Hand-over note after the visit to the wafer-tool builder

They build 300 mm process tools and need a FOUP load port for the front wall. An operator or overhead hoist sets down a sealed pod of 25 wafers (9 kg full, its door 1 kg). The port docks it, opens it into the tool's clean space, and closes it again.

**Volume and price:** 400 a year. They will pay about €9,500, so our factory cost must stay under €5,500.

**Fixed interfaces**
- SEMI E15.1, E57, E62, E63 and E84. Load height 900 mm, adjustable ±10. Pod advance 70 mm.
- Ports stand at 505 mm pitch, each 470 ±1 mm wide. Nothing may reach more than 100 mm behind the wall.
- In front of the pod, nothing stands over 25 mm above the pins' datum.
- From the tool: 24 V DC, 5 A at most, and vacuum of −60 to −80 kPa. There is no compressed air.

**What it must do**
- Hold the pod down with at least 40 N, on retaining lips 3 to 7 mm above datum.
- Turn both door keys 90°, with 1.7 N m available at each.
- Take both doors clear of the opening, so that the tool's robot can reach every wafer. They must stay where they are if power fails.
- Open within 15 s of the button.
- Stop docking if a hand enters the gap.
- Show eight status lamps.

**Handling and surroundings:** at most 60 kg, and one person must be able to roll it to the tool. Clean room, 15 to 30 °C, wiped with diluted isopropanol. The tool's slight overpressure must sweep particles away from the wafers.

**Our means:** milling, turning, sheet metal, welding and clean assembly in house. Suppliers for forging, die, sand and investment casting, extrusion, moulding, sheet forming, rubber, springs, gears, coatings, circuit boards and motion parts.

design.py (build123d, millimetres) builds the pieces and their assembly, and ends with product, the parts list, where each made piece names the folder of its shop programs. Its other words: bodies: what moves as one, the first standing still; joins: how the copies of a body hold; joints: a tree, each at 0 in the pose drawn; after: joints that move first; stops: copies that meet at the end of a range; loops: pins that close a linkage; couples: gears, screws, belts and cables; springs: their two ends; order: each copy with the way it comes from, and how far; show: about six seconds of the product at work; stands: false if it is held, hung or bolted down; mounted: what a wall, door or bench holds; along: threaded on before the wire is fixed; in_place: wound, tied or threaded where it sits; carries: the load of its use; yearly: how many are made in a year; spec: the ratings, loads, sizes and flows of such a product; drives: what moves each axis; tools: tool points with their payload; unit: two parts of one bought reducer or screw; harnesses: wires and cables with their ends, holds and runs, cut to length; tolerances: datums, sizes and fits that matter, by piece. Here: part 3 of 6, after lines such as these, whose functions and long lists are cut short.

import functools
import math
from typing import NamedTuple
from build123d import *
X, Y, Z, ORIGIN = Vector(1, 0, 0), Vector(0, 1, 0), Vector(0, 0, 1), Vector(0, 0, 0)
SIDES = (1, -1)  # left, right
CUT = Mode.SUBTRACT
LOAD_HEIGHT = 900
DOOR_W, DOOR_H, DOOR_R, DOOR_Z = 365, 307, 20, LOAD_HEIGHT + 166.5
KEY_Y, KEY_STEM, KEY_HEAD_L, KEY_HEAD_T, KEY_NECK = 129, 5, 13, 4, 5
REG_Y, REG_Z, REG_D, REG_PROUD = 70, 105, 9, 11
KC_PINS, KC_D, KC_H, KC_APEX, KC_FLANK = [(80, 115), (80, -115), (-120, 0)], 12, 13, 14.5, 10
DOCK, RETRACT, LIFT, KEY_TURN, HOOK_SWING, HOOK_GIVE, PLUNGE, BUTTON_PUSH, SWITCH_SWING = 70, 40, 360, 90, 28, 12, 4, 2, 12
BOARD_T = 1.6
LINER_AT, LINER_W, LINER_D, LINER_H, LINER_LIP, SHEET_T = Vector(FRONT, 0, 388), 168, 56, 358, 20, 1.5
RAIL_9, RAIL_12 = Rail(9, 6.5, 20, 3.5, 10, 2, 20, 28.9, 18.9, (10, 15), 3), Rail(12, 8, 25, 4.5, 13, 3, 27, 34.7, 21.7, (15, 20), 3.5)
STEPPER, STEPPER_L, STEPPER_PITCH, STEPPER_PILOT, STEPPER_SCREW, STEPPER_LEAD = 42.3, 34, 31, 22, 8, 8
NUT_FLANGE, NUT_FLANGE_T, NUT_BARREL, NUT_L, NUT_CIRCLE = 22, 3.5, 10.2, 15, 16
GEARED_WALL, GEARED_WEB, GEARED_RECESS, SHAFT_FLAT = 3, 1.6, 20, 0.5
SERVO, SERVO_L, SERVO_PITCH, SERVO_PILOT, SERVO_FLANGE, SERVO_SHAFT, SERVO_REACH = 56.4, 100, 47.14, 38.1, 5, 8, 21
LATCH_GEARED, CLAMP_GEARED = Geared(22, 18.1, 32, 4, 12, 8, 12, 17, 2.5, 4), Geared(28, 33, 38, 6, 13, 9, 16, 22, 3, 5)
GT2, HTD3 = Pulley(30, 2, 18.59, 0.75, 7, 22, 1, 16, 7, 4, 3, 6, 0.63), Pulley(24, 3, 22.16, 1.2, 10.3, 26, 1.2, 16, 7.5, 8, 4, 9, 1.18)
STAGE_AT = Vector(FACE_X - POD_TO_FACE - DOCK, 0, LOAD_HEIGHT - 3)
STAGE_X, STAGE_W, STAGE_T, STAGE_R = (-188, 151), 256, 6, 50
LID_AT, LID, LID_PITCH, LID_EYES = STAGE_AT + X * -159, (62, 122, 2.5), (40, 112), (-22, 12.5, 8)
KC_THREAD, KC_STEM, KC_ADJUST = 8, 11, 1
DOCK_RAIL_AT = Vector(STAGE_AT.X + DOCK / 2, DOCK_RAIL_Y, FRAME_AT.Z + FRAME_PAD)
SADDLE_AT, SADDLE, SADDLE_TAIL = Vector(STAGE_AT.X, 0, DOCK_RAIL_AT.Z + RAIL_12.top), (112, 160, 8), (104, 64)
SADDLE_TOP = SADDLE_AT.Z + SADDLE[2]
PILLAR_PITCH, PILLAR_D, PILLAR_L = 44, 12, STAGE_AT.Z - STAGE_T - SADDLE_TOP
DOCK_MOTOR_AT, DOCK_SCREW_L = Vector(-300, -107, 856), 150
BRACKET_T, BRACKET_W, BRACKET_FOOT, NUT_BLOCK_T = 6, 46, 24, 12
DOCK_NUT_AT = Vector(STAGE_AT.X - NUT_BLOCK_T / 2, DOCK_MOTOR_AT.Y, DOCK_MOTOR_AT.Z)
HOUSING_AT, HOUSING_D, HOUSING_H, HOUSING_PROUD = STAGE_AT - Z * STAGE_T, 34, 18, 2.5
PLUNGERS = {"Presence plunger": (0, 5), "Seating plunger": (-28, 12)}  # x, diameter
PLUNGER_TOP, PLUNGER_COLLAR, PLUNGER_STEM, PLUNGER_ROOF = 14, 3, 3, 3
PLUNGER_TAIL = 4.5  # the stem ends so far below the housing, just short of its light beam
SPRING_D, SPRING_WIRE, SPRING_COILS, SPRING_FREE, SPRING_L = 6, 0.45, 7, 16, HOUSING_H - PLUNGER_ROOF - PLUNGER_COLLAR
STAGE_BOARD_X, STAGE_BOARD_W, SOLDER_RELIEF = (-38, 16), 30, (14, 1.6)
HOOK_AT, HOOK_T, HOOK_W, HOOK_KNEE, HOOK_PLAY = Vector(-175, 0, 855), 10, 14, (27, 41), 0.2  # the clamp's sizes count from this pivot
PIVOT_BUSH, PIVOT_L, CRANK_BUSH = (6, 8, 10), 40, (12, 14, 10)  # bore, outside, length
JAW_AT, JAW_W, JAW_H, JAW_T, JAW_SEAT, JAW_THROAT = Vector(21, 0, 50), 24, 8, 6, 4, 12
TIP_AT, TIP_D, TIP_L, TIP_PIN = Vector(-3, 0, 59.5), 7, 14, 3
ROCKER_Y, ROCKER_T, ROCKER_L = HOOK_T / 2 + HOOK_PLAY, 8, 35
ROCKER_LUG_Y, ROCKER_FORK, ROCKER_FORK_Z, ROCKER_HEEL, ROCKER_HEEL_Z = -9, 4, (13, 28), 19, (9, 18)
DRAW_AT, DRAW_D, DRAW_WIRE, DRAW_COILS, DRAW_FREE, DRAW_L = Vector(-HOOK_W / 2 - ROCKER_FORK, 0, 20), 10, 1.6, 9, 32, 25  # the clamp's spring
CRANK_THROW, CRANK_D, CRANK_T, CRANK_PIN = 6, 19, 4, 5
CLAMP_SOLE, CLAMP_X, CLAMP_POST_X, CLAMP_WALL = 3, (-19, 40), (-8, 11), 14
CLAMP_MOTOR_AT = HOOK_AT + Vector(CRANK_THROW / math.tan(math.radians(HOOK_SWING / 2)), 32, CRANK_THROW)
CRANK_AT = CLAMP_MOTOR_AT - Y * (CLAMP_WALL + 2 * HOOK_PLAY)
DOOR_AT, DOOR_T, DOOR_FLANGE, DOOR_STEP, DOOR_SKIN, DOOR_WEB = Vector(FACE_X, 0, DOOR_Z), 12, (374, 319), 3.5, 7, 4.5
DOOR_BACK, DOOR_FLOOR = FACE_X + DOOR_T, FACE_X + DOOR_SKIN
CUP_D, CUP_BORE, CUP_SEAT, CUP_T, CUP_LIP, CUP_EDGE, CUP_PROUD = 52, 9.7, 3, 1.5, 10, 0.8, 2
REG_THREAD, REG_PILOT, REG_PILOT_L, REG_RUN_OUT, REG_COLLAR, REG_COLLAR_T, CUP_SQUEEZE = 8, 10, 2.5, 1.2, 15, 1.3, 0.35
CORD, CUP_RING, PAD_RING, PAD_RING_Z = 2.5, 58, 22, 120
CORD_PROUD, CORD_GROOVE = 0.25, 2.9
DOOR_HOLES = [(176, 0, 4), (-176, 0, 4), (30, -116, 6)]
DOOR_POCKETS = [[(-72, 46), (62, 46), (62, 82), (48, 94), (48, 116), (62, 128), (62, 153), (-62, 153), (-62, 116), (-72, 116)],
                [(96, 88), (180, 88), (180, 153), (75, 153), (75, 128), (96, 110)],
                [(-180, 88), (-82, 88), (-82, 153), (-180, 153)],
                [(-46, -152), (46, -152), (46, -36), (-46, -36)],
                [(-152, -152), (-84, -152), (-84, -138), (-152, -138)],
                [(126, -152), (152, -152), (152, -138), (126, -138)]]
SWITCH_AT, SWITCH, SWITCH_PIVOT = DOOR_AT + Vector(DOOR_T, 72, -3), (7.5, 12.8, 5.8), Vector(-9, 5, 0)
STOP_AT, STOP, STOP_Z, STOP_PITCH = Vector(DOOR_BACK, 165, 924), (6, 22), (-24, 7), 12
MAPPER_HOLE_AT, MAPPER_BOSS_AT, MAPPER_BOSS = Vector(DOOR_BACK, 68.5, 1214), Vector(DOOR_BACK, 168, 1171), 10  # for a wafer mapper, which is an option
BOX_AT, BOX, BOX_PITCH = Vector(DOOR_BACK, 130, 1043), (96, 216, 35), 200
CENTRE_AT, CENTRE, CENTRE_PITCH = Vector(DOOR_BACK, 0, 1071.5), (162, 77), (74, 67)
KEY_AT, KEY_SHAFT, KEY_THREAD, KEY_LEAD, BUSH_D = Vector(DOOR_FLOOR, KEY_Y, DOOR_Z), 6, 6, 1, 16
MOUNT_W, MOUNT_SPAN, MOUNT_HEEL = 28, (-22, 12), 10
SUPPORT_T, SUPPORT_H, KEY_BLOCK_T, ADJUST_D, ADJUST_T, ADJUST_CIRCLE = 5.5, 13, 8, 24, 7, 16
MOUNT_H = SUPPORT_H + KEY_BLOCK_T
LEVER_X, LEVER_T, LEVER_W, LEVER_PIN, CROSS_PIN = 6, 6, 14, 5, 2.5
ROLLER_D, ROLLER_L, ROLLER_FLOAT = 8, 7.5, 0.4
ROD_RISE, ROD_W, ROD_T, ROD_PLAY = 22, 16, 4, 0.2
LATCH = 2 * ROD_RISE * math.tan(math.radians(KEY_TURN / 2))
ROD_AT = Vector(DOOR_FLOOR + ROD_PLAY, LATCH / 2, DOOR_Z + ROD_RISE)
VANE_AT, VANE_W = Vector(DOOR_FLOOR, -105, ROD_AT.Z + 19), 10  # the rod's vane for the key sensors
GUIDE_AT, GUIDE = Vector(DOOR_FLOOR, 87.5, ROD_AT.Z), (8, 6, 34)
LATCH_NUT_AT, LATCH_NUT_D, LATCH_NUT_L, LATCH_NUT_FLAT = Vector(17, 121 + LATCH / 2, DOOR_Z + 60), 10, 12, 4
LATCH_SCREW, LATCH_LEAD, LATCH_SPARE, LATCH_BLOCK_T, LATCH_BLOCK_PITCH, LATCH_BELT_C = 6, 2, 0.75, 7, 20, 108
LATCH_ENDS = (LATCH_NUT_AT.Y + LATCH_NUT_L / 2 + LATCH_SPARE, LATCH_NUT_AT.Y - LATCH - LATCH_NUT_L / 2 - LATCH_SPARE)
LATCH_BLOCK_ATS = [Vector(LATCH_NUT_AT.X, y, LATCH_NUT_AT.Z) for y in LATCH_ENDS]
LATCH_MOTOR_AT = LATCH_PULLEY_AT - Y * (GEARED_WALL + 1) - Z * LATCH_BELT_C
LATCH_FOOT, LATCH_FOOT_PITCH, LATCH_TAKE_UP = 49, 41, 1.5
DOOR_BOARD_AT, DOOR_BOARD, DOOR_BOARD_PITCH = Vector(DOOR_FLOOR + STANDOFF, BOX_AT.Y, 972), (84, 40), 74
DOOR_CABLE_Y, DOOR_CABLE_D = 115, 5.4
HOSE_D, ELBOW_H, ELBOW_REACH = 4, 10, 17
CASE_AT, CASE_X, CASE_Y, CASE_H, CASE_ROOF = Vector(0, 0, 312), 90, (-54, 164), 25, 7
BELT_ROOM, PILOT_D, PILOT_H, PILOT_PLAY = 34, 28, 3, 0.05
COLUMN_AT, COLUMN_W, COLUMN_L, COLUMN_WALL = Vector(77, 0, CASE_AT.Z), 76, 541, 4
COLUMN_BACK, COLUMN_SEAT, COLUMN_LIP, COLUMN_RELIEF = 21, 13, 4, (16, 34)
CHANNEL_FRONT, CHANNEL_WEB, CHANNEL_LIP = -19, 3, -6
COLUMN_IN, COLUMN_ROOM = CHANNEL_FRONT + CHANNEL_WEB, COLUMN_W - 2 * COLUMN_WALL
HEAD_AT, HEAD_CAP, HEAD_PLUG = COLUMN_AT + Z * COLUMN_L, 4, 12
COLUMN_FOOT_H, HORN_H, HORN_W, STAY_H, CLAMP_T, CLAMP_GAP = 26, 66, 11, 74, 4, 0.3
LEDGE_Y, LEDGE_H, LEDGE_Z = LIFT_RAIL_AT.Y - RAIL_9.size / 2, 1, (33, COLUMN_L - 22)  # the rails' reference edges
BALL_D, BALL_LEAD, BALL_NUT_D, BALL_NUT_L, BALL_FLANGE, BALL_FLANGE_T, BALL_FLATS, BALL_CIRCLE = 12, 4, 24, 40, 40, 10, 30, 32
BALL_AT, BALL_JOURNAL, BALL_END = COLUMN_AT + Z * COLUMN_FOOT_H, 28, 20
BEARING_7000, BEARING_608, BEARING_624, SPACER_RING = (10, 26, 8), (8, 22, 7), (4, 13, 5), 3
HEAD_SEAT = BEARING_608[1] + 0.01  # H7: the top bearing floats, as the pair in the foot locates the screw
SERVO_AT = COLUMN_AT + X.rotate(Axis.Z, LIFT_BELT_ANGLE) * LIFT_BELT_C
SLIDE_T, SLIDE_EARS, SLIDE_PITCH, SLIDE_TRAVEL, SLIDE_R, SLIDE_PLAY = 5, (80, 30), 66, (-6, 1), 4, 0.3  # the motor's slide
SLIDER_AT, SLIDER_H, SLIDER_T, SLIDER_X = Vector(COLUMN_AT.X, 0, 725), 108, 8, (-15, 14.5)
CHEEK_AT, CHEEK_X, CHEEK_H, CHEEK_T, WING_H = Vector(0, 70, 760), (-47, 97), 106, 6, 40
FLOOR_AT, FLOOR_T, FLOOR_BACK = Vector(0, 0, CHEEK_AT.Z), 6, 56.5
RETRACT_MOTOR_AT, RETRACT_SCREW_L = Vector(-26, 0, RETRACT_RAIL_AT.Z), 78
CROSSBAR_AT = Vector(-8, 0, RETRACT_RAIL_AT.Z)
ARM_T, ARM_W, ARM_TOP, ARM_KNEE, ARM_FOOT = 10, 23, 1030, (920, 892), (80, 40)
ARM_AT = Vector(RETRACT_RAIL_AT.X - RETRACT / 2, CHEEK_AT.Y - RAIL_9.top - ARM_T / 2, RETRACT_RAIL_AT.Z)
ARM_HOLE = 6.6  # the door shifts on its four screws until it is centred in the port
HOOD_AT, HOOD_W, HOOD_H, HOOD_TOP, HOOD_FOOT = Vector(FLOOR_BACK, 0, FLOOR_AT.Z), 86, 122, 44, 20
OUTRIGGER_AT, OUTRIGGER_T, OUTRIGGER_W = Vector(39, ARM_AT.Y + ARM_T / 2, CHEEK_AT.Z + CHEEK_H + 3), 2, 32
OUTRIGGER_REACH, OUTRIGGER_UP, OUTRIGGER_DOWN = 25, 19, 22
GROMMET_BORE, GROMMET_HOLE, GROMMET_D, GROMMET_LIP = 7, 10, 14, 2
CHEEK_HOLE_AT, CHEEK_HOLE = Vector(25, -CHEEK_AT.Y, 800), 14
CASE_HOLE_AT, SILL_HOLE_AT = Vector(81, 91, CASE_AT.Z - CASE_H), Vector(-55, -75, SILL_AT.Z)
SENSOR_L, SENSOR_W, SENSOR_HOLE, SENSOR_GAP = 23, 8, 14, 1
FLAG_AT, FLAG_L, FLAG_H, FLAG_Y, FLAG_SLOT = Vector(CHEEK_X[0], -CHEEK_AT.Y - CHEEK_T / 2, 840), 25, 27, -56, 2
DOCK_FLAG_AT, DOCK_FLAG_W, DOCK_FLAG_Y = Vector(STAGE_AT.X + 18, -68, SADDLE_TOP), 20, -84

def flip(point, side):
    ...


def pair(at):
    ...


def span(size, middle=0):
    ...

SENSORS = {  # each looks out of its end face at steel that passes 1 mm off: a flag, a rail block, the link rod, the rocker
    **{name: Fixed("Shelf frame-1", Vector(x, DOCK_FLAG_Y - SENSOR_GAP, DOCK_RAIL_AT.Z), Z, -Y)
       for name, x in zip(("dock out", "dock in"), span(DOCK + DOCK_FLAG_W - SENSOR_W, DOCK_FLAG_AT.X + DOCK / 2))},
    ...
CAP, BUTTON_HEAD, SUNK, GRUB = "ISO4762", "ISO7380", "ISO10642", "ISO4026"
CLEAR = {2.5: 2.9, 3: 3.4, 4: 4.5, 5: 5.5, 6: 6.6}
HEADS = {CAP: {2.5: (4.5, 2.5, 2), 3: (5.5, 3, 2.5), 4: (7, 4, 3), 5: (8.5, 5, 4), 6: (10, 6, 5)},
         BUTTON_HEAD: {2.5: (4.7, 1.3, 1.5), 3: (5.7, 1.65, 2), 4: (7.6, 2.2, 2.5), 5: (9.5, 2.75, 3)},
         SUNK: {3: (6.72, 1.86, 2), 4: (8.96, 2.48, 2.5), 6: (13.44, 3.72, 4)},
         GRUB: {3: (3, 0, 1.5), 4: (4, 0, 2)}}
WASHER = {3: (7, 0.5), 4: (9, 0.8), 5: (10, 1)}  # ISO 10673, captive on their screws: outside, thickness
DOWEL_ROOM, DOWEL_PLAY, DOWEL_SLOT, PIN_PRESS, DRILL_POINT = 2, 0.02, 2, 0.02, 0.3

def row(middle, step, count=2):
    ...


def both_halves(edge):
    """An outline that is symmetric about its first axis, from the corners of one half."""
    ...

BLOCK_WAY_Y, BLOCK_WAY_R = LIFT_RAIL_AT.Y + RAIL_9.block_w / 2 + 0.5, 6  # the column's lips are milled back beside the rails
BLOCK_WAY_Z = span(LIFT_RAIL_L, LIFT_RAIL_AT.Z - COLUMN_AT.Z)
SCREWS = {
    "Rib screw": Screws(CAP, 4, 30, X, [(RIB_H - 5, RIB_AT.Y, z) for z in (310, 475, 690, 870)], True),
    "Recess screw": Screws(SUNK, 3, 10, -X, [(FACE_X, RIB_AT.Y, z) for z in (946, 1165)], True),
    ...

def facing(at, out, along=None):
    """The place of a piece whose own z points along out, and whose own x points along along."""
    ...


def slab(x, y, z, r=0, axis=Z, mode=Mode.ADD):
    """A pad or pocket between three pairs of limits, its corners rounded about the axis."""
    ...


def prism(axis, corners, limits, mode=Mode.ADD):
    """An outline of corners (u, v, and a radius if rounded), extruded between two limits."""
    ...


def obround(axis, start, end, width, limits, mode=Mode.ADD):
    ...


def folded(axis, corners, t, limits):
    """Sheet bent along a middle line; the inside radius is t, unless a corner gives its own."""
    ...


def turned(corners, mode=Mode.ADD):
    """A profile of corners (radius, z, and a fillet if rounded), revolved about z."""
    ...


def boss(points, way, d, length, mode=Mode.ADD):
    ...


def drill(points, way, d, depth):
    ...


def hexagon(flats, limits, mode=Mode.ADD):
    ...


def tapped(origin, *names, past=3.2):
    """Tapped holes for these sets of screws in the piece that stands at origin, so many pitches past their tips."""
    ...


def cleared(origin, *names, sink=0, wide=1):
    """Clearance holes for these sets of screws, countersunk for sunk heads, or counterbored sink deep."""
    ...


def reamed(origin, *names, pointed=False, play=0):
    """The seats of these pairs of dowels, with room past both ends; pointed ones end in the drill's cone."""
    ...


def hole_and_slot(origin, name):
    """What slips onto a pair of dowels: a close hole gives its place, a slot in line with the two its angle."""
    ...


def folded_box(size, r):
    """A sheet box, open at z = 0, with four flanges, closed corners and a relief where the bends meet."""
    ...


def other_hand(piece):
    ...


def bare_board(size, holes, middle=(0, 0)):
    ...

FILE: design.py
def make_stage_lid():
    with BuildPart() as lid:
        slab(span(LID[0]), span(LID[1]), (0, LID[2]), 3)
        drill([(LID_EYES[0], side * LID_EYES[1], 0) for side in SIDES], Z, LID_EYES[2], LID[2])
        cleared(LID_AT, "Stage lid screw")
    return lid.part


def make_kinematic_pin():
    """SEMI E57 pin: its flanks bear at 45 degrees in a groove whose apex is at KC_APEX. A fine thread and a lock nut set its height either way."""
    datum, r, stem = LOAD_HEIGHT - STAGE_AT.Z, KC_D / 2, KC_THREAD / 2
    shoulder = datum + KC_APEX - r - KC_FLANK * (math.sqrt(2) - 1)
    rise, offset = datum + KC_H - shoulder, KC_FLANK - r
    tip = (KC_FLANK ** 2 - offset ** 2 - rise ** 2) / (2 * (KC_FLANK - rise))
    with BuildPart() as pin:
        with BuildSketch(Plane.XZ):
            with BuildLine():
                Polyline((0, datum + KC_H), (0, -KC_STEM), (stem - 0.6, -KC_STEM), (stem, 0.6 - KC_STEM), (stem, KC_ADJUST - 1.6), (stem - 0.7, KC_ADJUST - 1.6), (stem - 0.7, KC_ADJUST), (r, KC_ADJUST), (r, shoulder))
                flank = CenterArc((-offset, shoulder), KC_FLANK, 0, math.degrees(math.acos(offset / (KC_FLANK - tip))))
                TangentArc(flank @ 1, (0, datum + KC_H), tangent=flank % 1)
            make_face()
        revolve(axis=Axis.Z)
        drill([(-r, 0, KC_ADJUST + 2)], X, 2, KC_D)  # for a tommy bar
    return pin.part


def make_saddle():
    half_l, half_w, tail = SADDLE[0] / 2, SADDLE[1] / 2, SADDLE_TAIL[1] / 2
    with BuildPart() as saddle:
        edge = [(-half_l, half_w, 4), (half_l, half_w, 4), (half_l, tail, 6), (SADDLE_TAIL[0], tail, 4)]
        prism(Z, both_halves(edge), (0, SADDLE[2]))
        drill([ORIGIN], Z, 20, SADDLE[2])
        cleared(SADDLE_AT, "Saddle screw", "Stage post screw", sink=3)
        tapped(SADDLE_AT, "Dock nut block screw", "Clamp bracket screw", "Dock flag screw", "Saddle clip screw", past=7)
    return saddle.part


def make_stage_post():
    with BuildPart() as post:
        boss([ORIGIN], Z, PILLAR_D, PILLAR_L)
        chamfer(post.edges().filter_by(GeomType.CIRCLE), 0.4)
        tapped(SCREWS["Stage post screw"].seats[0] + Z * SADDLE[2], "Stage post screw", "Stage screw")
    return post.part


def make_sensor_housing():
    top = STAGE_T + HOUSING_PROUD
    with BuildPart() as housing:
        turned([(0, -HOUSING_H), (HOUSING_D / 2, -HOUSING_H), (HOUSING_D / 2, top - 2), (HOUSING_D / 2 - 2, top), (0, top)])
        obround(Z, (0, -PILLAR_PITCH / 2), (0, PILLAR_PITCH / 2), 12, (-HOUSING_H, 0))
        obround(Z, (0, 0), (PLUNGERS["Seating plunger"][0], 0), 22, (-HOUSING_H, 0))
        fillet([edge for edge in housing.edges().filter_by(Axis.Z) if abs(math.hypot(edge.center().X, edge.center().Y) - HOUSING_D / 2) < 0.01 and abs(edge.center().Y) > 1], 3)
        for x, d in PLUNGERS.values():
            drill([(x, 0, -HOUSING_H)], Z, d + 0.2, HOUSING_H + top)
            drill([(x, 0, -HOUSING_H)], Z, d + 3, HOUSING_H - PLUNGER_ROOF)
        drill([Z * -HOUSING_H], Z, *SOLDER_RELIEF)
        tapped(HOUSING_AT, "Sensor housing screw", "Stage board screw")
    return housing.part


def make_plunger(d):
    """The pod presses it down until its shoulder meets the board; its stem then breaks a light fork under the board."""
    top, collar, stem, guide = PLUNGER_TOP, d / 2 + 1.4, PLUNGER_STEM / 2, SPRING_D / 2 - SPRING_WIRE - 0.15
    seat, low, tip = -PLUNGER_ROOF - PLUNGER_COLLAR, PLUNGE - HOUSING_H, -HOUSING_H - PLUNGER_TAIL
    with BuildPart() as plunger:
        turned([(0, top), (d / 2, top, 1.5), (d / 2, -PLUNGER_ROOF), (collar, -PLUNGER_ROOF), (collar, seat), (guide, seat), (guide, low), (stem, low), (stem, tip), (0, tip)])
    return plunger.part


def make_presence_plunger():
    return make_plunger(PLUNGERS["Presence plunger"][1])


def make_seating_plunger():
    return make_plunger(PLUNGERS["Seating plunger"][1])


def make_plunger_spring():
    with BuildPart() as spring:
        boss([ORIGIN], Z, SPRING_D, SPRING_L)
        drill([ORIGIN], Z, SPRING_D - 2 * SPRING_WIRE, SPRING_L)
    return spring.part


def make_stage_board():
    with BuildPart() as board:
        bare_board((STAGE_BOARD_X[1] - STAGE_BOARD_X[0], STAGE_BOARD_W), [(seat.X - STAGE_AT.X, seat.Y, 0) for seat in SCREWS["Stage board screw"].seats], (sum(STAGE_BOARD_X) / 2, 0))
        drill([(x, 0, 0) for x, _ in PLUNGERS.values()], Z, PLUNGER_STEM + 0.5, BOARD_T)
    return board.part


def stepper_bracket(origin, drop, foot_screws, motor_screws):
    """An angle whose upright takes a size 17 motor, drop below its axis."""
    prism(Y, [(0, STEPPER / 2), (0, -drop), (BRACKET_FOOT, -drop), (BRACKET_FOOT, BRACKET_T - drop), (BRACKET_T, BRACKET_T - drop), (BRACKET_T, STEPPER / 2)], span(BRACKET_W))
    drill([ORIGIN], X, STEPPER_PILOT + 0.2, BRACKET_T)
    cleared(origin, foot_screws, motor_screws)


def make_dock_motor_bracket():
    with BuildPart() as bracket:
        stepper_bracket(DOCK_MOTOR_AT, DOCK_MOTOR_AT.Z - DOCK_RAIL_AT.Z, "Dock bracket screw", "Dock motor screw")
    return bracket.part


def make_dock_nut_block():
    drop, reach = DOCK_NUT_AT.Z - SADDLE_TOP, 54
    with BuildPart() as block:
        prism(X, [(-13, -drop), (reach, -drop), (reach, 9 - drop), (13, 9 - drop, 5.5), (13, drop, 3), (-13, drop, 3)], (0, NUT_BLOCK_T))
        drill([ORIGIN], X, NUT_BARREL + 0.2, NUT_BLOCK_T)
        cleared(DOCK_NUT_AT, "Dock nut screw", "Dock nut block screw")
    return block.part


def make_dock_flag():
    """Its slots set the gap to the two dock sensors."""
    mid, out = SHEET_T / 2, DOCK_FLAG_Y - DOCK_FLAG_AT.Y
    with BuildPart() as flag:
        folded(X, [(6, mid), (out + mid, mid), (out + mid, DOCK_RAIL_AT.Z + 1 - SADDLE_TOP)], SHEET_T, span(DOCK_FLAG_W))
        for seat in SCREWS["Dock flag screw"].seats:
            obround(Z, *[(seat.X - DOCK_FLAG_AT.X, y) for y in span(FLAG_SLOT)], CLEAR[3], (0, SHEET_T), CUT)
    return flag.part


def make_clamp_bracket():
    """Two posts carry the pivot; the crank runs in the wall that holds the motor."""
    low, motor, sensor = SADDLE_TOP - HOOK_AT.Z, CLAMP_MOTOR_AT - HOOK_AT, SENSORS["clamped"].at - HOOK_AT
    right, left, wall, front = sensor.Y - SENSOR_HOLE - 5, ROCKER_Y + ROCKER_T + HOOK_PLAY, motor.Y - CLAMP_WALL, CLAMP_POST_X[0]
    with BuildPart() as bracket:
        slab(CLAMP_X, (right, motor.Y), (low, low + CLAMP_SOLE))
        prism(Z, [(front, left), (-front, left), (-front, wall, 4.2), (CLAMP_X[1], wall), (CLAMP_X[1], motor.Y), (front, motor.Y)], (low, motor.Z + CLAMP_GEARED.d / 2))
        slab(CLAMP_POST_X, (right, -ROCKER_Y), (low, HOOK_W / 2))
        slab(CLAMP_POST_X, (right, sensor.Y - 0.5), (low, sensor.Z))
        drill([Y * right], Y, PIVOT_BUSH[1], motor.Y - right)
        drill([motor], -Y, CRANK_BUSH[1], CLAMP_WALL)
        drill([motor], -Y, CLAMP_GEARED.boss + 0.1, 2.5)
        cleared(HOOK_AT, "Clamp motor screw", sink=2, wide=0.3)
        cleared(HOOK_AT, "Clamp bracket screw")
        tapped(HOOK_AT, "Clamp sensor screw")
    return bracket.part


def make_clamp_rocker():
    """The crank swings it; it draws the lever along by the spring in front of its fork, and its heel limits the lever's give."""
    half, (low, top), give = HOOK_W / 2, ROCKER_FORK_Z, math.radians(HOOK_GIVE)
    with BuildPart() as rocker:
        prism(Y, [(ROCKER_L, -half, 2), (ROCKER_L, half, 2), (ROCKER_HEEL + 5, half), (ROCKER_HEEL, ROCKER_HEEL_Z[1] + 1), (-half, top), (DRAW_AT.X, top), (DRAW_AT.X, low), (1 - half, -half, 6.5)], (ROCKER_Y, ROCKER_Y + ROCKER_T))
        fillet(rocker.edges().filter_by(Axis.Y).sort_by_distance((ROCKER_HEEL + 5, ROCKER_Y, half))[0], 3)
        slab((DRAW_AT.X, -half), (ROCKER_LUG_Y, ROCKER_Y), ROCKER_FORK_Z)
        prism(Y, [*[(half / math.cos(give) + z * math.tan(give), z) for z in ROCKER_HEEL_Z], *[(ROCKER_HEEL, z) for z in ROCKER_HEEL_Z[::-1]]], (ROCKER_LUG_Y, ROCKER_Y))
        obround(X, (0, DRAW_AT.Z), (0, top), CLEAR[5], (DRAW_AT.X, -half), CUT)
        obround(Y, ((CLAMP_MOTOR_AT - HOOK_AT).X - CRANK_THROW, 0), (ROCKER_L, 0), CRANK_PIN + 0.1, (ROCKER_Y, ROCKER_Y + ROCKER_T), CUT)
        drill([Y * ROCKER_Y], Y, PIVOT_BUSH[0] - PIN_PRESS, ROCKER_T)
    return rocker.part


def make_clamp_lever():
    half, (knee, elbow), (front, back) = HOOK_W / 2, HOOK_KNEE, span(HOOK_W, JAW_AT.X)
    with BuildPart() as lever:
        prism(Y, [(half, -half, 6.5), (half, knee, 6), (back, elbow - 4, 6), (back, JAW_AT.Z), (front, JAW_AT.Z), (front, elbow + 2, 6), (-half, knee + 6, 6), (-half, -half, 6.5)], span(HOOK_T))
        drill([(0, -HOOK_T / 2, 0)], Y, PIVOT_BUSH[1], HOOK_T)
        tapped(HOOK_AT, "Hook screw")
        tapped(HOOK_AT, "Draw screw, thread lock", past=6)
    return lever.part


def make_clamp_hook():
    """It reaches over the lip of the pod's front retaining feature, and presses on it with the roller in its fork."""
    back, tip = HOOK_W / 2, TIP_AT - JAW_AT
    (under_side, top), end = span(JAW_T, tip.Z), tip.X - JAW_T / 2
    with BuildPart() as jaw:
        prism(Y, [(back, -JAW_SEAT), (back, JAW_H, 1.5), (-back, JAW_H, 4.2), (-JAW_THROAT, top, 3), (end, top, 2.9), (end, under_side, 2.9), (-JAW_THROAT, under_side, 4.2), (-JAW_THROAT, -JAW_SEAT)], span(JAW_W))
        slab((-JAW_THROAT, back), span(HOOK_T + 0.1), (-JAW_SEAT, 0), mode=CUT)
        slab((end - JAW_T, tip.X + TIP_D / 2 + 2.5), span(TIP_L + 2 * HOOK_PLAY), (under_side, top), 2.2, mode=CUT)
        drill([tip - Y * JAW_W / 2], Y, TIP_PIN - PIN_PRESS, JAW_W)
        cleared(HOOK_AT + JAW_AT, "Hook screw")
    return jaw.part


def make_clamp_roller():
    with BuildPart() as roller:
        Cylinder(TIP_D / 2, TIP_L)
        chamfer(roller.edges().filter_by(GeomType.CIRCLE), 0.4)
        Hole(TIP_PIN / 2 + 0.05)
    return roller.part


def make_clamp_spring():
    with BuildPart() as spring:
        boss([ORIGIN], Z, DRAW_D, DRAW_L)
        drill([ORIGIN], Z, DRAW_D - 2 * DRAW_WIRE, DRAW_L)
    return spring.part


CRANK_JOURNAL, CRANK_BORE, CRANK_FLAT = CRANK_BUSH[0] - 0.04, CLAMP_GEARED.shaft + 0.08, CLAMP_GEARED.shaft / 2 - SHAFT_FLAT + 0.02
CRANK_FLOOR, CRANK_PILOT = CLAMP_MOTOR_AT.Y - CLAMP_GEARED.reach - CRANK_AT.Y - 0.1, 5


def make_clamp_crank():
    """Its journal takes the clamp's load; the motor's shaft only turns it, by a D hole."""
    with BuildPart() as crank:
        boss([ORIGIN], -Y, CRANK_D, CRANK_T)
        boss([ORIGIN], Y, CRANK_JOURNAL, CRANK_BUSH[2])
        chamfer(crank.edges().sort_by(Axis.Y)[-1], 0.5)
        boss([(0, -CRANK_T, -CRANK_THROW)], -Y, CRANK_PIN, ROCKER_T - 0.5)
        drill([Y * -CRANK_T], Y, CRANK_PILOT, CRANK_T + CRANK_BUSH[2])
        with BuildSketch(Plane.XZ.offset(-CRANK_FLOOR)):
            Circle(CRANK_BORE / 2)
            with Locations((0, -CRANK_FLAT)):
                Rectangle(CRANK_BORE, CRANK_BORE, align=(Align.CENTER, Align.MAX), mode=CUT)
        extrude(amount=-CRANK_BUSH[2], mode=CUT)
    return crank.part


# Port door


def ring_groove(y, z, bore):
    with BuildSketch(Plane.YZ) as groove:
        with Locations((y, z)):
            Circle(bore / 2 + 0.1 + CORD_GROOVE)
            Circle(bore / 2 + 0.1, mode=CUT)
    extrude(groove.sketch, CORD - CORD_PROUD, mode=CUT)

def make_port_door():
    """SEMI E62 door: its face lies on x = 0, its pocketed back toward +x."""
    box, centre, top = BOX_AT - DOOR_AT, CENTRE_AT - DOOR_AT, DOOR_H / 2 - 1
    light, deep = (DOOR_WEB, DOOR_T), (DOOR_SKIN, DOOR_T)
    cups = [(0, side * REG_Y, side * REG_Z) for side in SIDES]
    with BuildPart() as door:
        slab((0, DOOR_STEP), span(DOOR_W), span(DOOR_H), DOOR_R, X)
        chamfer(door.faces().sort_by(Axis.X)[0].edges(), 0.8)
        slab((DOOR_STEP, DOOR_T), span(DOOR_FLANGE[0]), span(DOOR_FLANGE[1]), 8, X)
        for outline in DOOR_POCKETS:
            prism(X, [(y, z, 4) for y, z in outline], light, CUT)
        slab(deep, span(2 * BOX_AT.Y), span(CENTRE[1] - 20, centre.Z), mode=CUT)
        boss(pair(MAPPER_BOSS_AT - DOOR_AT), -X, MAPPER_BOSS, DOOR_T - DOOR_WEB)
        drill(pair(MAPPER_BOSS_AT - DOOR_AT) + pair(MAPPER_HOLE_AT - DOOR_AT), -X, 3, 8)
        for side in SIDES:
            slab(deep, span(BOX[0] - 4, side * box.Y), span(BOX[1] - 4, box.Z), 4, X, CUT)
            switch = flip(SWITCH_AT, side) - DOOR_AT
            slab((DOOR_T - SWITCH[0], DOOR_T), span(SWITCH[1] + 0.2, switch.Y), span(SWITCH[2] + 0.2, switch.Z), 1.1, X, CUT)
            obround(X, (switch.Y - 9, switch.Z), (switch.Y + 9, switch.Z), 4, (0, DOOR_T), CUT)
            drill([(0, side * KEY_Y, 0)], X, BUSH_D + 0.1, DOOR_SKIN)
            ring_groove(side * REG_Y, side * REG_Z, CUP_RING)
            ring_groove(side * KEY_Y, -side * PAD_RING_Z, PAD_RING)
        drill(cups, X, CUP_D + 2, CUP_SEAT)
        drill(cups, X, REG_PILOT, CUP_SEAT + REG_PILOT_L)
        drill(cups, X, REG_THREAD + 0.2, CUP_SEAT + REG_PILOT_L + REG_RUN_OUT)
        drill(cups, X, REG_THREAD, DOOR_T)
        for y, z, d in DOOR_HOLES:
            drill([(0, y, z)], X, d, DOOR_WEB)
        drill([(DOOR_SKIN, seat.Y, seat.Z - DOOR_Z) for name in ("Door box screw", "Door board screw") for seat, _ in SCREWS[name].each()], -X, 3, 5)
        tapped(DOOR_AT, "Key mount screw", "Rod guide screw", "Latch block screw", "Latch bracket screw", "Centre cover screw", "Arm screw")
        tapped(DOOR_AT, "Key sensor screw", "Door stop screw", "Door clip screw")
    return door.part


def make_door_stop():
    """Its set screw bears on the port plate, and sets the shut door flush."""
    with BuildPart() as stop:
        slab((0, STOP[0]), span(STOP[1]), STOP_Z, 3, X)
        cleared(STOP_AT, "Door stop screw")
        tapped(STOP_AT, "Stop set screw")
    return stop.part


CUP_BACK = [(CUP_BORE / 2, 0), (CUP_D / 2 - CUP_LIP, 0), (CUP_D / 2, CUP_SEAT + CUP_PROUD - CUP_EDGE), (CUP_D / 2, CUP_SEAT + CUP_PROUD)]


def make_suction_cup():
    with BuildPart() as cup:
        turned([*CUP_BACK, (CUP_D / 2 - CUP_EDGE, CUP_SEAT + CUP_PROUD), (CUP_D / 2 - CUP_LIP + 1, CUP_T), (CUP_BORE / 2, CUP_T)])
    return cup.part


def make_registration_pin():
    """SEMI E62 pin; z = 0 is the door's face. Its pilot centres it and seats on metal, its collar seals the cup, and it leads the vacuum to it."""
    r, pilot, stem = REG_D / 2, REG_PILOT / 2 - 0.015, REG_THREAD / 2
    seal, seat = CUP_T - CUP_SQUEEZE - CUP_SEAT, -CUP_SEAT - REG_PILOT_L
    with BuildPart() as pin:
        turned([(0, REG_PROUD), (r, REG_PROUD, 2.5), (r, seal + REG_COLLAR_T), (REG_COLLAR / 2, seal + REG_COLLAR_T), (REG_COLLAR / 2, seal), (pilot, seal), (pilot, seat), (stem, seat), (stem, -DOOR_T), (0, -DOOR_T)])
        drill([Z * -DOOR_T], Z, 5, 5)
        drill([Z * -DOOR_T], Z, 2.5, DOOR_T + 2)
        drill([(-r, 0, 1.2)], X, 3, REG_D)  # the vacuum's mouth, which also takes a tommy bar
    return pin.part


@functools.cache
def make_o_ring(bore):
    with BuildPart() as ring:
        Torus((bore + CORD) / 2, CORD / 2)
    return ring.part


def make_hose_fitting(*ways):
    """An M5 stud with a swivelling push-in port toward each of these ways."""
    with BuildPart() as fitting:
        boss([Z * -3.5], Z, 5, 3.5)
        hexagon(8, (0, 4))
        boss([Z * 4], Z, 8, ELBOW_H)
        for way in ways:
            boss([Z * ELBOW_H - way * 3], way, 9.5, ELBOW_REACH + 3)
        for way in ways:
            drill([Z * ELBOW_H + way * ELBOW_REACH], -way, HOSE_D, 12)
            drill([Z * ELBOW_H + way * ELBOW_REACH], -way, 2.4, ELBOW_REACH + 1.5)
        drill([Z * -3.5], Z, 2, ELBOW_H + 3.5)
    return fitting.part


def make_pod_switch():
    """It lies in a nest of the door, under the centre cover."""
    with BuildPart() as switch:
        slab((-SWITCH[0], 0), span(SWITCH[1]), span(SWITCH[2]), 1, X)
        for side in SIDES:
            slab((-SWITCH[0] - 3, -SWITCH[0]), (3.5, 6.4), (side * 1.3, side * 1.8))
        boss([SWITCH_PIVOT - Z * 1.5], Z, 1, 3)
    return switch.part


def make_pod_switch_lever():
    with BuildPart() as lever:
        boss([Z * -1.2], Z, 2.4, 2.4)
        prism(Z, [(0, 0), (-1, 0), (-3.5, -9), (-6, -13, 0.6), (-2.6, -14.5)], span(2.4))
        drill([Z * -1.2], Z, 1.06, 2.4)
    return lever.part


def make_latch_key():
    """SEMI E62 T key; z = 0 is the door's face, and the tail is threaded for the adjusting nut."""
    tail, r = DOOR_SKIN + MOUNT_H + ADJUST_T, KEY_SHAFT / 2
    with BuildPart() as key:
        slab(span(KEY_HEAD_L), span(KEY_STEM), (KEY_NECK, KEY_NECK + KEY_HEAD_T), 1.5)
        chamfer(key.edges().group_by(Axis.Z)[-1], 0.8)
        turned([(0, KEY_NECK), (KEY_STEM / 2 - 0.02, KEY_NECK), (KEY_STEM / 2 - 0.02, -0.5), (r, -0.5), (r, 0.6 - tail), (r - 0.6, -tail), (0, -tail)])
        way = X.rotate(Axis.Z, -KEY_TURN / 2)
        drill([way * -r - Z * (DOOR_SKIN + LEVER_X + LEVER_T / 2)], way, CROSS_PIN, KEY_SHAFT)
    return key.part


def make_key_bush():
    with BuildPart() as bush:
        boss([ORIGIN], Z, BUSH_D + 0.05, DOOR_SKIN + SUPPORT_T)
        chamfer(bush.edges().filter_by(GeomType.CIRCLE), 0.4)
        drill([ORIGIN], Z, KEY_SHAFT + 0.1, DOOR_SKIN + SUPPORT_T)
    return bush.part


def key_mount_outline(limits):
    half, (low, high) = MOUNT_W / 2, MOUNT_SPAN
    prism(X, [(-half, low), (half, low), (half, high, 6), (-half, high, 6)], limits)


def make_key_support():
    with BuildPart() as support:
        key_mount_outline((0, SUPPORT_T))
        slab((0, SUPPORT_H), span(MOUNT_W), (MOUNT_SPAN[0], MOUNT_SPAN[0] + MOUNT_HEEL))
        drill([ORIGIN], X, BUSH_D, SUPPORT_T)
        cleared(KEY_AT, "Key mount screw")
    return support.part


def make_key_lever():
    reach = math.hypot(ROD_RISE, LATCH / 2 + LATCH_SPARE) + 0.5
    with BuildPart() as lever:
        obround(Z, (0, 0), (reach, 0), LEVER_W, (0, LEVER_T))
        obround(Z, (ROD_RISE - 0.5, 0), (reach, 0), ROLLER_D + 0.1, (0, LEVER_T), CUT)
        drill([ORIGIN], Z, KEY_SHAFT + 0.02, LEVER_T)
        drill([(0, -LEVER_W / 2, LEVER_T / 2)], Y, CROSS_PIN - PIN_PRESS, LEVER_W)
    return lever.part


def make_key_nut_block():
    with BuildPart() as block:
        key_mount_outline((0, KEY_BLOCK_T))
        drill([ORIGIN], X, KEY_SHAFT + 0.6, KEY_BLOCK_T)
        drill(row(ORIGIN, Y * ADJUST_CIRCLE) + row(ORIGIN, Z * ADJUST_CIRCLE), X, 3, KEY_BLOCK_T)
        cleared(KEY_AT + X * SUPPORT_H, "Key mount screw")
    return block.part


def make_adjusting_nut():
    """Turned in its slots it sets how far the key stands out."""
    with BuildPart() as nut:
        with BuildSketch():
            Circle(ADJUST_D / 2)
            Circle(KEY_THREAD / 2, mode=CUT)
            for middle in (0, 180):
                with BuildLine(mode=Mode.PRIVATE):
                    arc = CenterArc((0, 0), ADJUST_CIRCLE / 2, middle - 45, 90)
                SlotArc(arc, CLEAR[3], mode=CUT)
        extrude(amount=ADJUST_T)
    return nut.part


def make_link_rod():
    end, half, tab = KEY_Y + 7, ROD_W / 2, LATCH_NUT_AT - ROD_AT
    left, right = span(LATCH_NUT_L - 1, tab.Y)
    with BuildPart() as rod:
        prism(X, [(-end, -half, 3), (end, -half, 3), (end, half, 3), (right, half, 2), (right, tab.Z - 5, 2), (left, tab.Z - 5, 2), (left, half, 2), (-end, half, 3)], (0, ROD_T))
        slab((0, ROD_T), span(VANE_W, VANE_AT.Y - ROD_AT.Y), (0, VANE_AT.Z - ROD_AT.Z), 1, X)
        drill(row(ORIGIN, Y * 2 * KEY_Y), X, LEVER_PIN, ROD_T)
        tapped(ROD_AT, "Latch carriage screw")
    return rod.part


def make_rod_pin():
    r, neck = LEVER_PIN / 2 + 0.01, ROD_T + ROLLER_L + 2 * ROLLER_FLOAT
    with BuildPart() as pin:
        turned([(0, 0), (r - 0.2, 0), (r, 0.3), (r, neck), (r + 1, neck), (r + 1, neck + 1.5), (0, neck + 1.5)])
    return pin.part


def make_key_roller():
    """It runs in the lever's slot, and floats on its pin as the key screws in."""
    with BuildPart() as roller:
        boss([ORIGIN], Z, ROLLER_D, ROLLER_L)
        chamfer(roller.edges().filter_by(GeomType.CIRCLE), 0.3)
        drill([ORIGIN], Z, LEVER_PIN + 0.1, ROLLER_L)
    return roller.part


def make_rod_guide():
    with BuildPart() as guide:
        slab((0, GUIDE[0]), span(GUIDE[1]), span(GUIDE[2]))
        slab((0, ROD_T + 2 * ROD_PLAY), span(GUIDE[1]), span(ROD_W + 2 * ROD_PLAY), mode=CUT)
        cleared(GUIDE_AT, "Rod guide screw")
    return guide.part


def make_latch_carriage():
    with BuildPart() as carriage:
        slab((ROD_AT.X + ROD_T - LATCH_NUT_AT.X, DOOR_FLOOR + MOUNT_H - LATCH_NUT_AT.X), span(LATCH_NUT_L), (-20, 8))
        drill([(0, -LATCH_NUT_L / 2, 0)], Y, LATCH_NUT_D, LATCH_NUT_L)
        cleared(LATCH_NUT_AT, "Latch carriage screw")
        tapped(LATCH_NUT_AT, "Latch nut set screw, thread lock")
    return carriage.part


def make_latch_screw_block():
    floor = DOOR_FLOOR - LATCH_NUT_AT.X
    with BuildPart() as block:
        slab((floor, floor + MOUNT_H), (0, LATCH_BLOCK_T), span(LATCH_BLOCK_PITCH + 7))
        drill([ORIGIN], Y, BEARING_624[1], BEARING_624[2])
        drill([ORIGIN], Y, BEARING_624[1] - 2, LATCH_BLOCK_T)
        cleared(LATCH_BLOCK_ATS[0], "Latch block screw")
    return block.part


def make_latch_lead_screw():
    r, journal, length = LATCH_SCREW / 2, BEARING_624[0] / 2, LATCH_ENDS[0] - LATCH_ENDS[1]
    end = LATCH_BLOCK_T + 1 + GT2.hub_l + GT2.face + 2 * GT2.flange_t
    with BuildPart() as screw:
        turned([(0, end), (journal, end), (journal, 0), (r - 0.4, 0), (r, -0.4), (r, 0.4 - length), (r - 0.4, -length), (journal, -length), (journal, -length - BEARING_624[2]), (0, -length - BEARING_624[2])])
        slab((journal - SHAFT_FLAT, r), span(LATCH_SCREW), (LATCH_BLOCK_T + 1, end), mode=CUT)
    return screw.part


def make_latch_nut():
    with BuildPart() as nut:
        Cylinder(LATCH_NUT_D / 2, LATCH_NUT_L)
        Hole(LATCH_SCREW / 2 + 0.05)
        slab((LATCH_NUT_FLAT, LATCH_NUT_D), span(LATCH_NUT_D), span(4), mode=CUT)
    return nut.part


def make_latch_motor_bracket():
    """It shifts on its two screws to tension the belt."""
    floor = DOOR_FLOOR - LATCH_MOTOR_AT.X
    seat = floor + MOUNT_H - WASHER[3][1]
    with BuildPart() as bracket:
        edge = [(floor, LATCH_FOOT / 2), (seat, LATCH_FOOT / 2), (seat, 13.5, 3.2), (14, 13.5, 2)]
        prism(Y, both_halves(edge), (-7, GEARED_WALL))
        drill([ORIGIN], -Y, LATCH_GEARED.d + 0.4, 7)
        drill([ORIGIN], Y, LATCH_GEARED.boss + 0.1, GEARED_WALL)
        slab(span(GEARED_RECESS), (GEARED_WEB, GEARED_WALL), span(GEARED_RECESS), 5.2, Y, CUT)
        drill([seat - LATCH_MOTOR_AT for seat in SCREWS["Latch bracket screw"].seats], -X, 3 + LATCH_TAKE_UP, MOUNT_H)
        cleared(LATCH_MOTOR_AT, "Latch motor screw")
    return bracket.part


def make_door_board():
    with BuildPart() as board:
        bare_board(DOOR_BOARD, row(ORIGIN, X * DOOR_BOARD_PITCH))
    return board.part


def make_door_box():
    with BuildPart() as box:
        folded_box(BOX, 2.5)
        drill(row(Z * BOX[2], Y * BOX_PITCH), -Z, CLEAR[3], SHEET_T)
        obround(Y, (DOOR_CABLE_Y - BOX_AT.Y, 0), (DOOR_CABLE_Y - BOX_AT.Y, 9), 9, span(4, -BOX[1] / 2), CUT)
    return box.part


def make_centre_cover():
    with BuildPart() as cover:
        slab((0, SHEET_T), span(CENTRE[0]), span(CENTRE[1]), 2, X)
        cleared(CENTRE_AT, "Centre cover screw", "Door clip screw")
    return cover.part


# Arms and carriage


def arm_shape():
    front, top, (knee, shin) = DOOR_BACK - ARM_AT.X, ARM_TOP - ARM_AT.Z, [z - ARM_AT.Z for z in ARM_KNEE]
    toe, sole = ARM_FOOT[0] / 2, ARM_FOOT[1] / 2
    with BuildPart() as arm:
        prism(Y, [(front, top), (front, knee - 14), (toe - ARM_W, shin - 10, 10), (toe - ARM_W, sole, 6), (-toe, sole, 3), (-toe, -sole, 3), (toe, -sole, 3), (toe, shin, 12), (front + ARM_W, knee, 12), (front + ARM_W, top, 4)], span(ARM_T))
        drill([Vector(seat) - ARM_AT for seat in SCREWS["Arm screw"].seats], -X, ARM_HOLE, ARM_W)
        cleared(ARM_AT, "Crossbar screw")
        cleared(ARM_AT, "Arm foot screw", sink=5)
    return arm.part


def make_left_arm():
    with BuildPart() as arm:
        add(arm_shape())
        tapped(ARM_AT, "Cable bracket screw")
    return arm.part


def make_right_arm():
    return other_hand(arm_shape())


def make_cable_bracket():
    """It reaches from the left arm over the cheek, and carries the door cable's loop."""
    inner, outer = OUTRIGGER_T / 2, OUTRIGGER_REACH - OUTRIGGER_T / 2
    with BuildPart() as bracket:
        folded(X, [(inner, OUTRIGGER_UP), (inner, 0), (outer, 0), (outer, -OUTRIGGER_DOWN)], OUTRIGGER_T, span(OUTRIGGER_W))
        cleared(OUTRIGGER_AT, "Cable bracket screw")
        tapped(OUTRIGGER_AT, "Arm clip screw")
    return bracket.part


def make_crossbar():
    with BuildPart() as bar:
        slab((0, NUT_BLOCK_T), span(2 * ARM_AT.Y - ARM_T), span(ARM_FOOT[1]))
        drill([ORIGIN], X, NUT_BARREL + 0.2, NUT_BLOCK_T)
        cleared(CROSSBAR_AT, "Retract nut screw")
        tapped(CROSSBAR_AT, "Crossbar screw")
    return bar.part


def make_cheek():
    with BuildPart() as cheek:
        slab(CHEEK_X, span(CHEEK_T), (0, CHEEK_H), 2, Y)
        origin = CHEEK_AT + Y * CHEEK_T / 2
        cleared(origin, "Cheek screw")
        reamed(origin, "Cheek dowel")
        tapped(origin, "Retract rail screw", "Retract buffer", "Carriage floor screw", past=3)
        drill([(seat.X, -CHEEK_T / 2, seat.Z - origin.Z) for name in ("Retract sensor screw", "Cheek clip screw") for seat in SCREWS[name].seats], Y, 3, CHEEK_T)
        tapped(flip(origin, -1), "Flag screw")
        drill([(CHEEK_HOLE_AT.X, -CHEEK_T / 2, CHEEK_HOLE_AT.Z - origin.Z)], Y, CHEEK_HOLE, CHEEK_T)
    return cheek.part


def make_lift_flag():
    """Its broad side passes the two lift sensors; its slots set the gap."""
    mid, face = SHEET_T / 2, FLAG_Y - FLAG_AT.Y
    with BuildPart() as flag:
        folded(Z, [(-mid, -4.5), (-mid, face + mid), (-FLAG_L, face + mid)], SHEET_T, (0, FLAG_H))
        chamfer(flag.edges().filter_by(Axis.X).group_by(Axis.Y)[0].sort_by(Axis.Z)[-1], 4)  # it passes the corner of the plate's slot
        for seat in SCREWS["Flag screw"].seats:
            obround(X, *[(y, seat.Z - FLAG_AT.Z) for y in span(FLAG_SLOT)], CLEAR[3], (-SHEET_T, 0), CUT)
    return flag.part


def make_carriage_floor():
    with BuildPart() as floor:
        slab((CHEEK_X[0], FLOOR_BACK), span(2 * (CHEEK_AT.Y + CHEEK_T) + 2), (-FLOOR_T, 0), 2)
        cleared(FLOOR_AT, "Carriage floor screw")
        tapped(FLOOR_AT, "Retract bracket screw", "Hood screw", past=3)
    return floor.part


def make_retract_motor_bracket():
    with BuildPart() as bracket:
        stepper_bracket(RETRACT_MOTOR_AT, RETRACT_MOTOR_AT.Z - FLOOR_AT.Z, "Retract bracket screw", "Retract motor screw")
    return bracket.part


def make_hood():
    mid = SHEET_T / 2
    with BuildPart() as hood:
        folded(Y, [(-HOOD_FOOT, mid), (-mid, mid), (-mid, HOOD_H - mid), (-HOOD_TOP, HOOD_H - mid)], SHEET_T, span(HOOD_W))
        cleared(HOOD_AT, "Hood screw")
    return hood.part


def make_lift_slider():
    """It rides on four blocks inside the column; its wings reach out through the side slots."""
    seat = COLUMN_SEAT - RAIL_9.top
    web, wing = (seat - SLIDER_T, seat), (CHEEK_AT.Z - SLIDER_AT.Z, CHEEK_AT.Z - SLIDER_AT.Z + WING_H)
    with BuildPart() as slider:
        cross = [(21, 0), (21, wing[0], 3.5), (CHEEK_AT.Y, wing[0]), (CHEEK_AT.Y, wing[1]), (BLOCK_WAY_Y + 1.5, wing[1], 3.5), (BLOCK_WAY_Y + 1.5, SLIDER_H)]
        spine = [(15, 0), (15, wing[0]), (11, wing[0], 3.5), (11, SLIDER_H)]
        for edge, limits in ((cross, web), (spine, span(21))):
            prism(X, edge + [(-y, *rest) for y, *rest in edge[::-1]], limits)
        slab((SLIDER_X[0], seat), span(42), (0, wing[0]))
        slab(SLIDER_X, span(30), (0, wing[0]))
        for side in SIDES:
            slab(SLIDER_X, (side * (COLUMN_W / 2 + 3), side * CHEEK_AT.Y), wing)
        drill([ORIGIN], Z, BALL_NUT_D + 0.05, BALL_NUT_L - BALL_FLANGE_T + 0.5)
        drill([ORIGIN], Z, BALL_D + 2, SLIDER_H)
        cleared(SLIDER_AT, "Slider screw", sink=3, wide=0.5)
        tapped(SLIDER_AT, "Ball nut screw", "Cheek screw")
        reamed(SLIDER_AT, "Cheek dowel", pointed=True)
    return slider.part


# Lift column


COLUMN_SECTION = both_halves([(COLUMN_RELIEF[0], COLUMN_RELIEF[1] / 2, 0.5), (COLUMN_SEAT - LEDGE_H, COLUMN_RELIEF[1] / 2, 0.4), (COLUMN_SEAT - LEDGE_H, COLUMN_ROOM / 2, 0.4),
                              (COLUMN_LIP, COLUMN_ROOM / 2, 0.5), (COLUMN_LIP, COLUMN_W / 2, 0.5), (COLUMN_BACK, COLUMN_W / 2, 2)])
CHANNEL_SECTION = both_halves([(COLUMN_IN, COLUMN_ROOM / 2, 0.4), (CHANNEL_LIP, COLUMN_ROOM / 2, 0.5), (CHANNEL_LIP, COLUMN_W / 2, 0.5), (CHANNEL_FRONT, COLUMN_W / 2, 2)])


def make_column():
    """The extruded backbone; the seats of its rails are milled, each beside a reference edge."""
    with BuildPart() as column:
        prism(Z, COLUMN_SECTION, (0, COLUMN_L))
        for side, end in zip(SIDES, ((0, LEDGE_Z[0]), (LEDGE_Z[1], COLUMN_L))):
            slab((0, COLUMN_SEAT), (side * LEDGE_Y, side * COLUMN_ROOM / 2), (0, COLUMN_L), mode=CUT)
            slab((0, COLUMN_SEAT), span(COLUMN_ROOM), end, mode=CUT)
            obround(X, *[(side * (BLOCK_WAY_Y - BLOCK_WAY_R), z) for z in BLOCK_WAY_Z], 2 * BLOCK_WAY_R, (0, COLUMN_SEAT), CUT)
        reamed(COLUMN_AT, "Column dowel", play=DOWEL_PLAY)
        cleared(COLUMN_AT, "Column back screw", "Column side screw")
        tapped(COLUMN_AT, "Lift rail screw", "Back grease plug")
        sunk = HEADS[SUNK][4][0] / 2
        with Locations(*[facing(seat - COLUMN_AT, -out) for seat, out in SCREWS["Back grease plug"].each()]):
            Cone(sunk, 0, sunk, align=(Align.CENTER, Align.CENTER, Align.MIN), mode=CUT)  # nothing stands out behind the column
    return column.part


def make_column_channel():
    with BuildPart() as channel:
        prism(Z, CHANNEL_SECTION, (0, COLUMN_L))
        cleared(COLUMN_AT, "Channel screw", "Column stay screw")
        tapped(COLUMN_AT, "Side grease plug")
        reamed(COLUMN_AT, "Channel dowel", play=DOWEL_PLAY)
    return channel.part


def column_plug(z):
    """What fills the room between column and channel."""
    edge = [(COLUMN_IN, COLUMN_ROOM / 2, 1), (COLUMN_SEAT, COLUMN_ROOM / 2, 1), (COLUMN_SEAT, COLUMN_RELIEF[1] / 2 - 2, 8.5), (COLUMN_RELIEF[0] - 0.3, 8, 8.5)]
    prism(Z, both_halves(edge), z)


def make_column_head():
    with BuildPart() as head:
        slab((CHANNEL_FRONT, COLUMN_BACK), span(COLUMN_W), (0, HEAD_CAP), 2)
        column_plug((-HEAD_PLUG, 0))
        drill([Z * -HEAD_PLUG], Z, HEAD_SEAT, BEARING_608[2] + 1)
        drill([Z * -HEAD_PLUG], Z, 16, HEAD_PLUG)
        tapped(HEAD_AT, "Column back screw", "Channel screw", "Top buffer")
        reamed(HEAD_AT, "Column dowel", "Channel dowel", pointed=True)
    return head.part


def make_column_foot():
    with BuildPart() as foot:
        column_plug((0, COLUMN_FOOT_H - CLAMP_GAP))
        for side in SIDES:
            slab((COLUMN_IN, COLUMN_SEAT), (side * (COLUMN_ROOM / 2 - HORN_W), side * COLUMN_ROOM / 2), (0, HORN_H), 1)
        drill([Z * COLUMN_FOOT_H], -Z, BEARING_7000[1], 2 * BEARING_7000[2])
        boss([ORIGIN], -Z, PILOT_D - PILOT_PLAY, PILOT_H)
        drill([Z * -PILOT_H], Z, BEARING_7000[1] - 4, COLUMN_FOOT_H)
        tapped(COLUMN_AT, "Column back screw", "Column side screw", "Channel screw", "Bearing clamp screw", "Column foot screw", "Column stay screw")
    return foot.part


def make_bearing_clamp():
    with BuildPart() as clamp:
        slab((COLUMN_IN + 0.5, COLUMN_SEAT - 0.5), span(COLUMN_ROOM - 2 * HORN_W - 1), (0, CLAMP_T), 2)
        drill([ORIGIN], Z, BEARING_7000[1] - 5, CLAMP_T)
        cleared(BALL_AT, "Bearing clamp screw")
    return clamp.part


def make_bearing_spacer():
    with BuildPart() as spacer:
        boss([ORIGIN], Z, 14.5, SPACER_RING)
        drill([ORIGIN], Z, BEARING_7000[0] + 0.1, SPACER_RING)
    return spacer.part


def make_column_stay():
    """A T section between port plate and column."""
    depth = COLUMN_AT.X + CHANNEL_FRONT
    with BuildPart() as stay:
        edge = [(0, 21), (depth - 10, 21), (depth - 10, COLUMN_W / 2), (depth, COLUMN_W / 2)]
        prism(Z, both_halves(edge), (0, STAY_H))
        cleared(CASE_AT, "Column stay screw")
        tapped(CASE_AT, "Stay plate screw", "Bottom buffer")
    return stay.part


def slide_outline(middle=ORIGIN, play=0, travel=(0, 0)):
    """A cross with round corners, grown by its play and drawn out along y by its travel."""
    side, tip, ear = SERVO / 2 + play, SLIDE_EARS[0] / 2 + play, SLIDE_EARS[1] / 2 + play
    quarter = [(tip, ear), (side, ear), (side, side)]
    half = quarter + [(-x, y) for x, y in quarter[::-1]]
    return [(middle.X + x, middle.Y + y + travel[y > 0], SLIDE_R) for x, y in both_halves(half)]


def make_motor_slide():
    """It carries the lift motor in a pocket of the belt case; drawn away from the column, it tensions the belt."""
    with BuildPart() as slide:
        prism(Z, slide_outline(), (-SLIDE_T, 0))
        drill([ORIGIN], -Z, SERVO_PILOT + 0.4, SLIDE_T)
        for x in span(SLIDE_PITCH):
            obround(Z, *[(x, -y) for y in SLIDE_TRAVEL], CLEAR[4], (-SLIDE_T, 0), CUT)
        tapped(SERVO_AT, "Lift motor screw")
    return slide.part


def case_outline(front):
    nose = COLUMN_AT.X + COLUMN_BACK
    return [(front, CASE_Y[0]), (nose, CASE_Y[0], 4), (nose, COLUMN_W / 2, 20), (CASE_X, COLUMN_W / 2 + 30, 20), (CASE_X, CASE_Y[1], 4), (front, CASE_Y[1])]


def make_belt_case():
    screw, motor = COLUMN_AT - CASE_AT, SERVO_AT - CASE_AT
    room = (-CASE_H, -CASE_ROOF)
    with BuildPart() as case:
        prism(Z, case_outline(0), (-CASE_H, 0))
        obround(Z, (screw.X, screw.Y), (motor.X, motor.Y), BELT_ROOM, room, CUT)
        obround(Z, *[(x, screw.Y) for x in span(1, screw.X)], PILOT_D, (-CASE_H, 0), CUT)  # it holds the column's pilot sideways; the stay sets its distance from the plate
        drill([motor], -Z, SERVO_PILOT + 1, CASE_H)
        prism(Z, slide_outline(motor, SLIDE_PLAY, SLIDE_TRAVEL), (-SLIDE_T, 0), CUT)
        drill([CASE_HOLE_AT - CASE_AT], Z, GROMMET_D + 1, GROMMET_LIP + 1)
        drill([CASE_HOLE_AT - CASE_AT], Z, GROMMET_BORE + 2, CASE_H)
        cleared(CASE_AT, "Column foot screw", "Lug screw", sink=CASE_H - CASE_ROOF)
        tapped(CASE_AT, "Belt case screw", "Motor slide screw", "Belt cover screw")
        hole_and_slot(CASE_AT, "Belt case dowel")
    return case.part
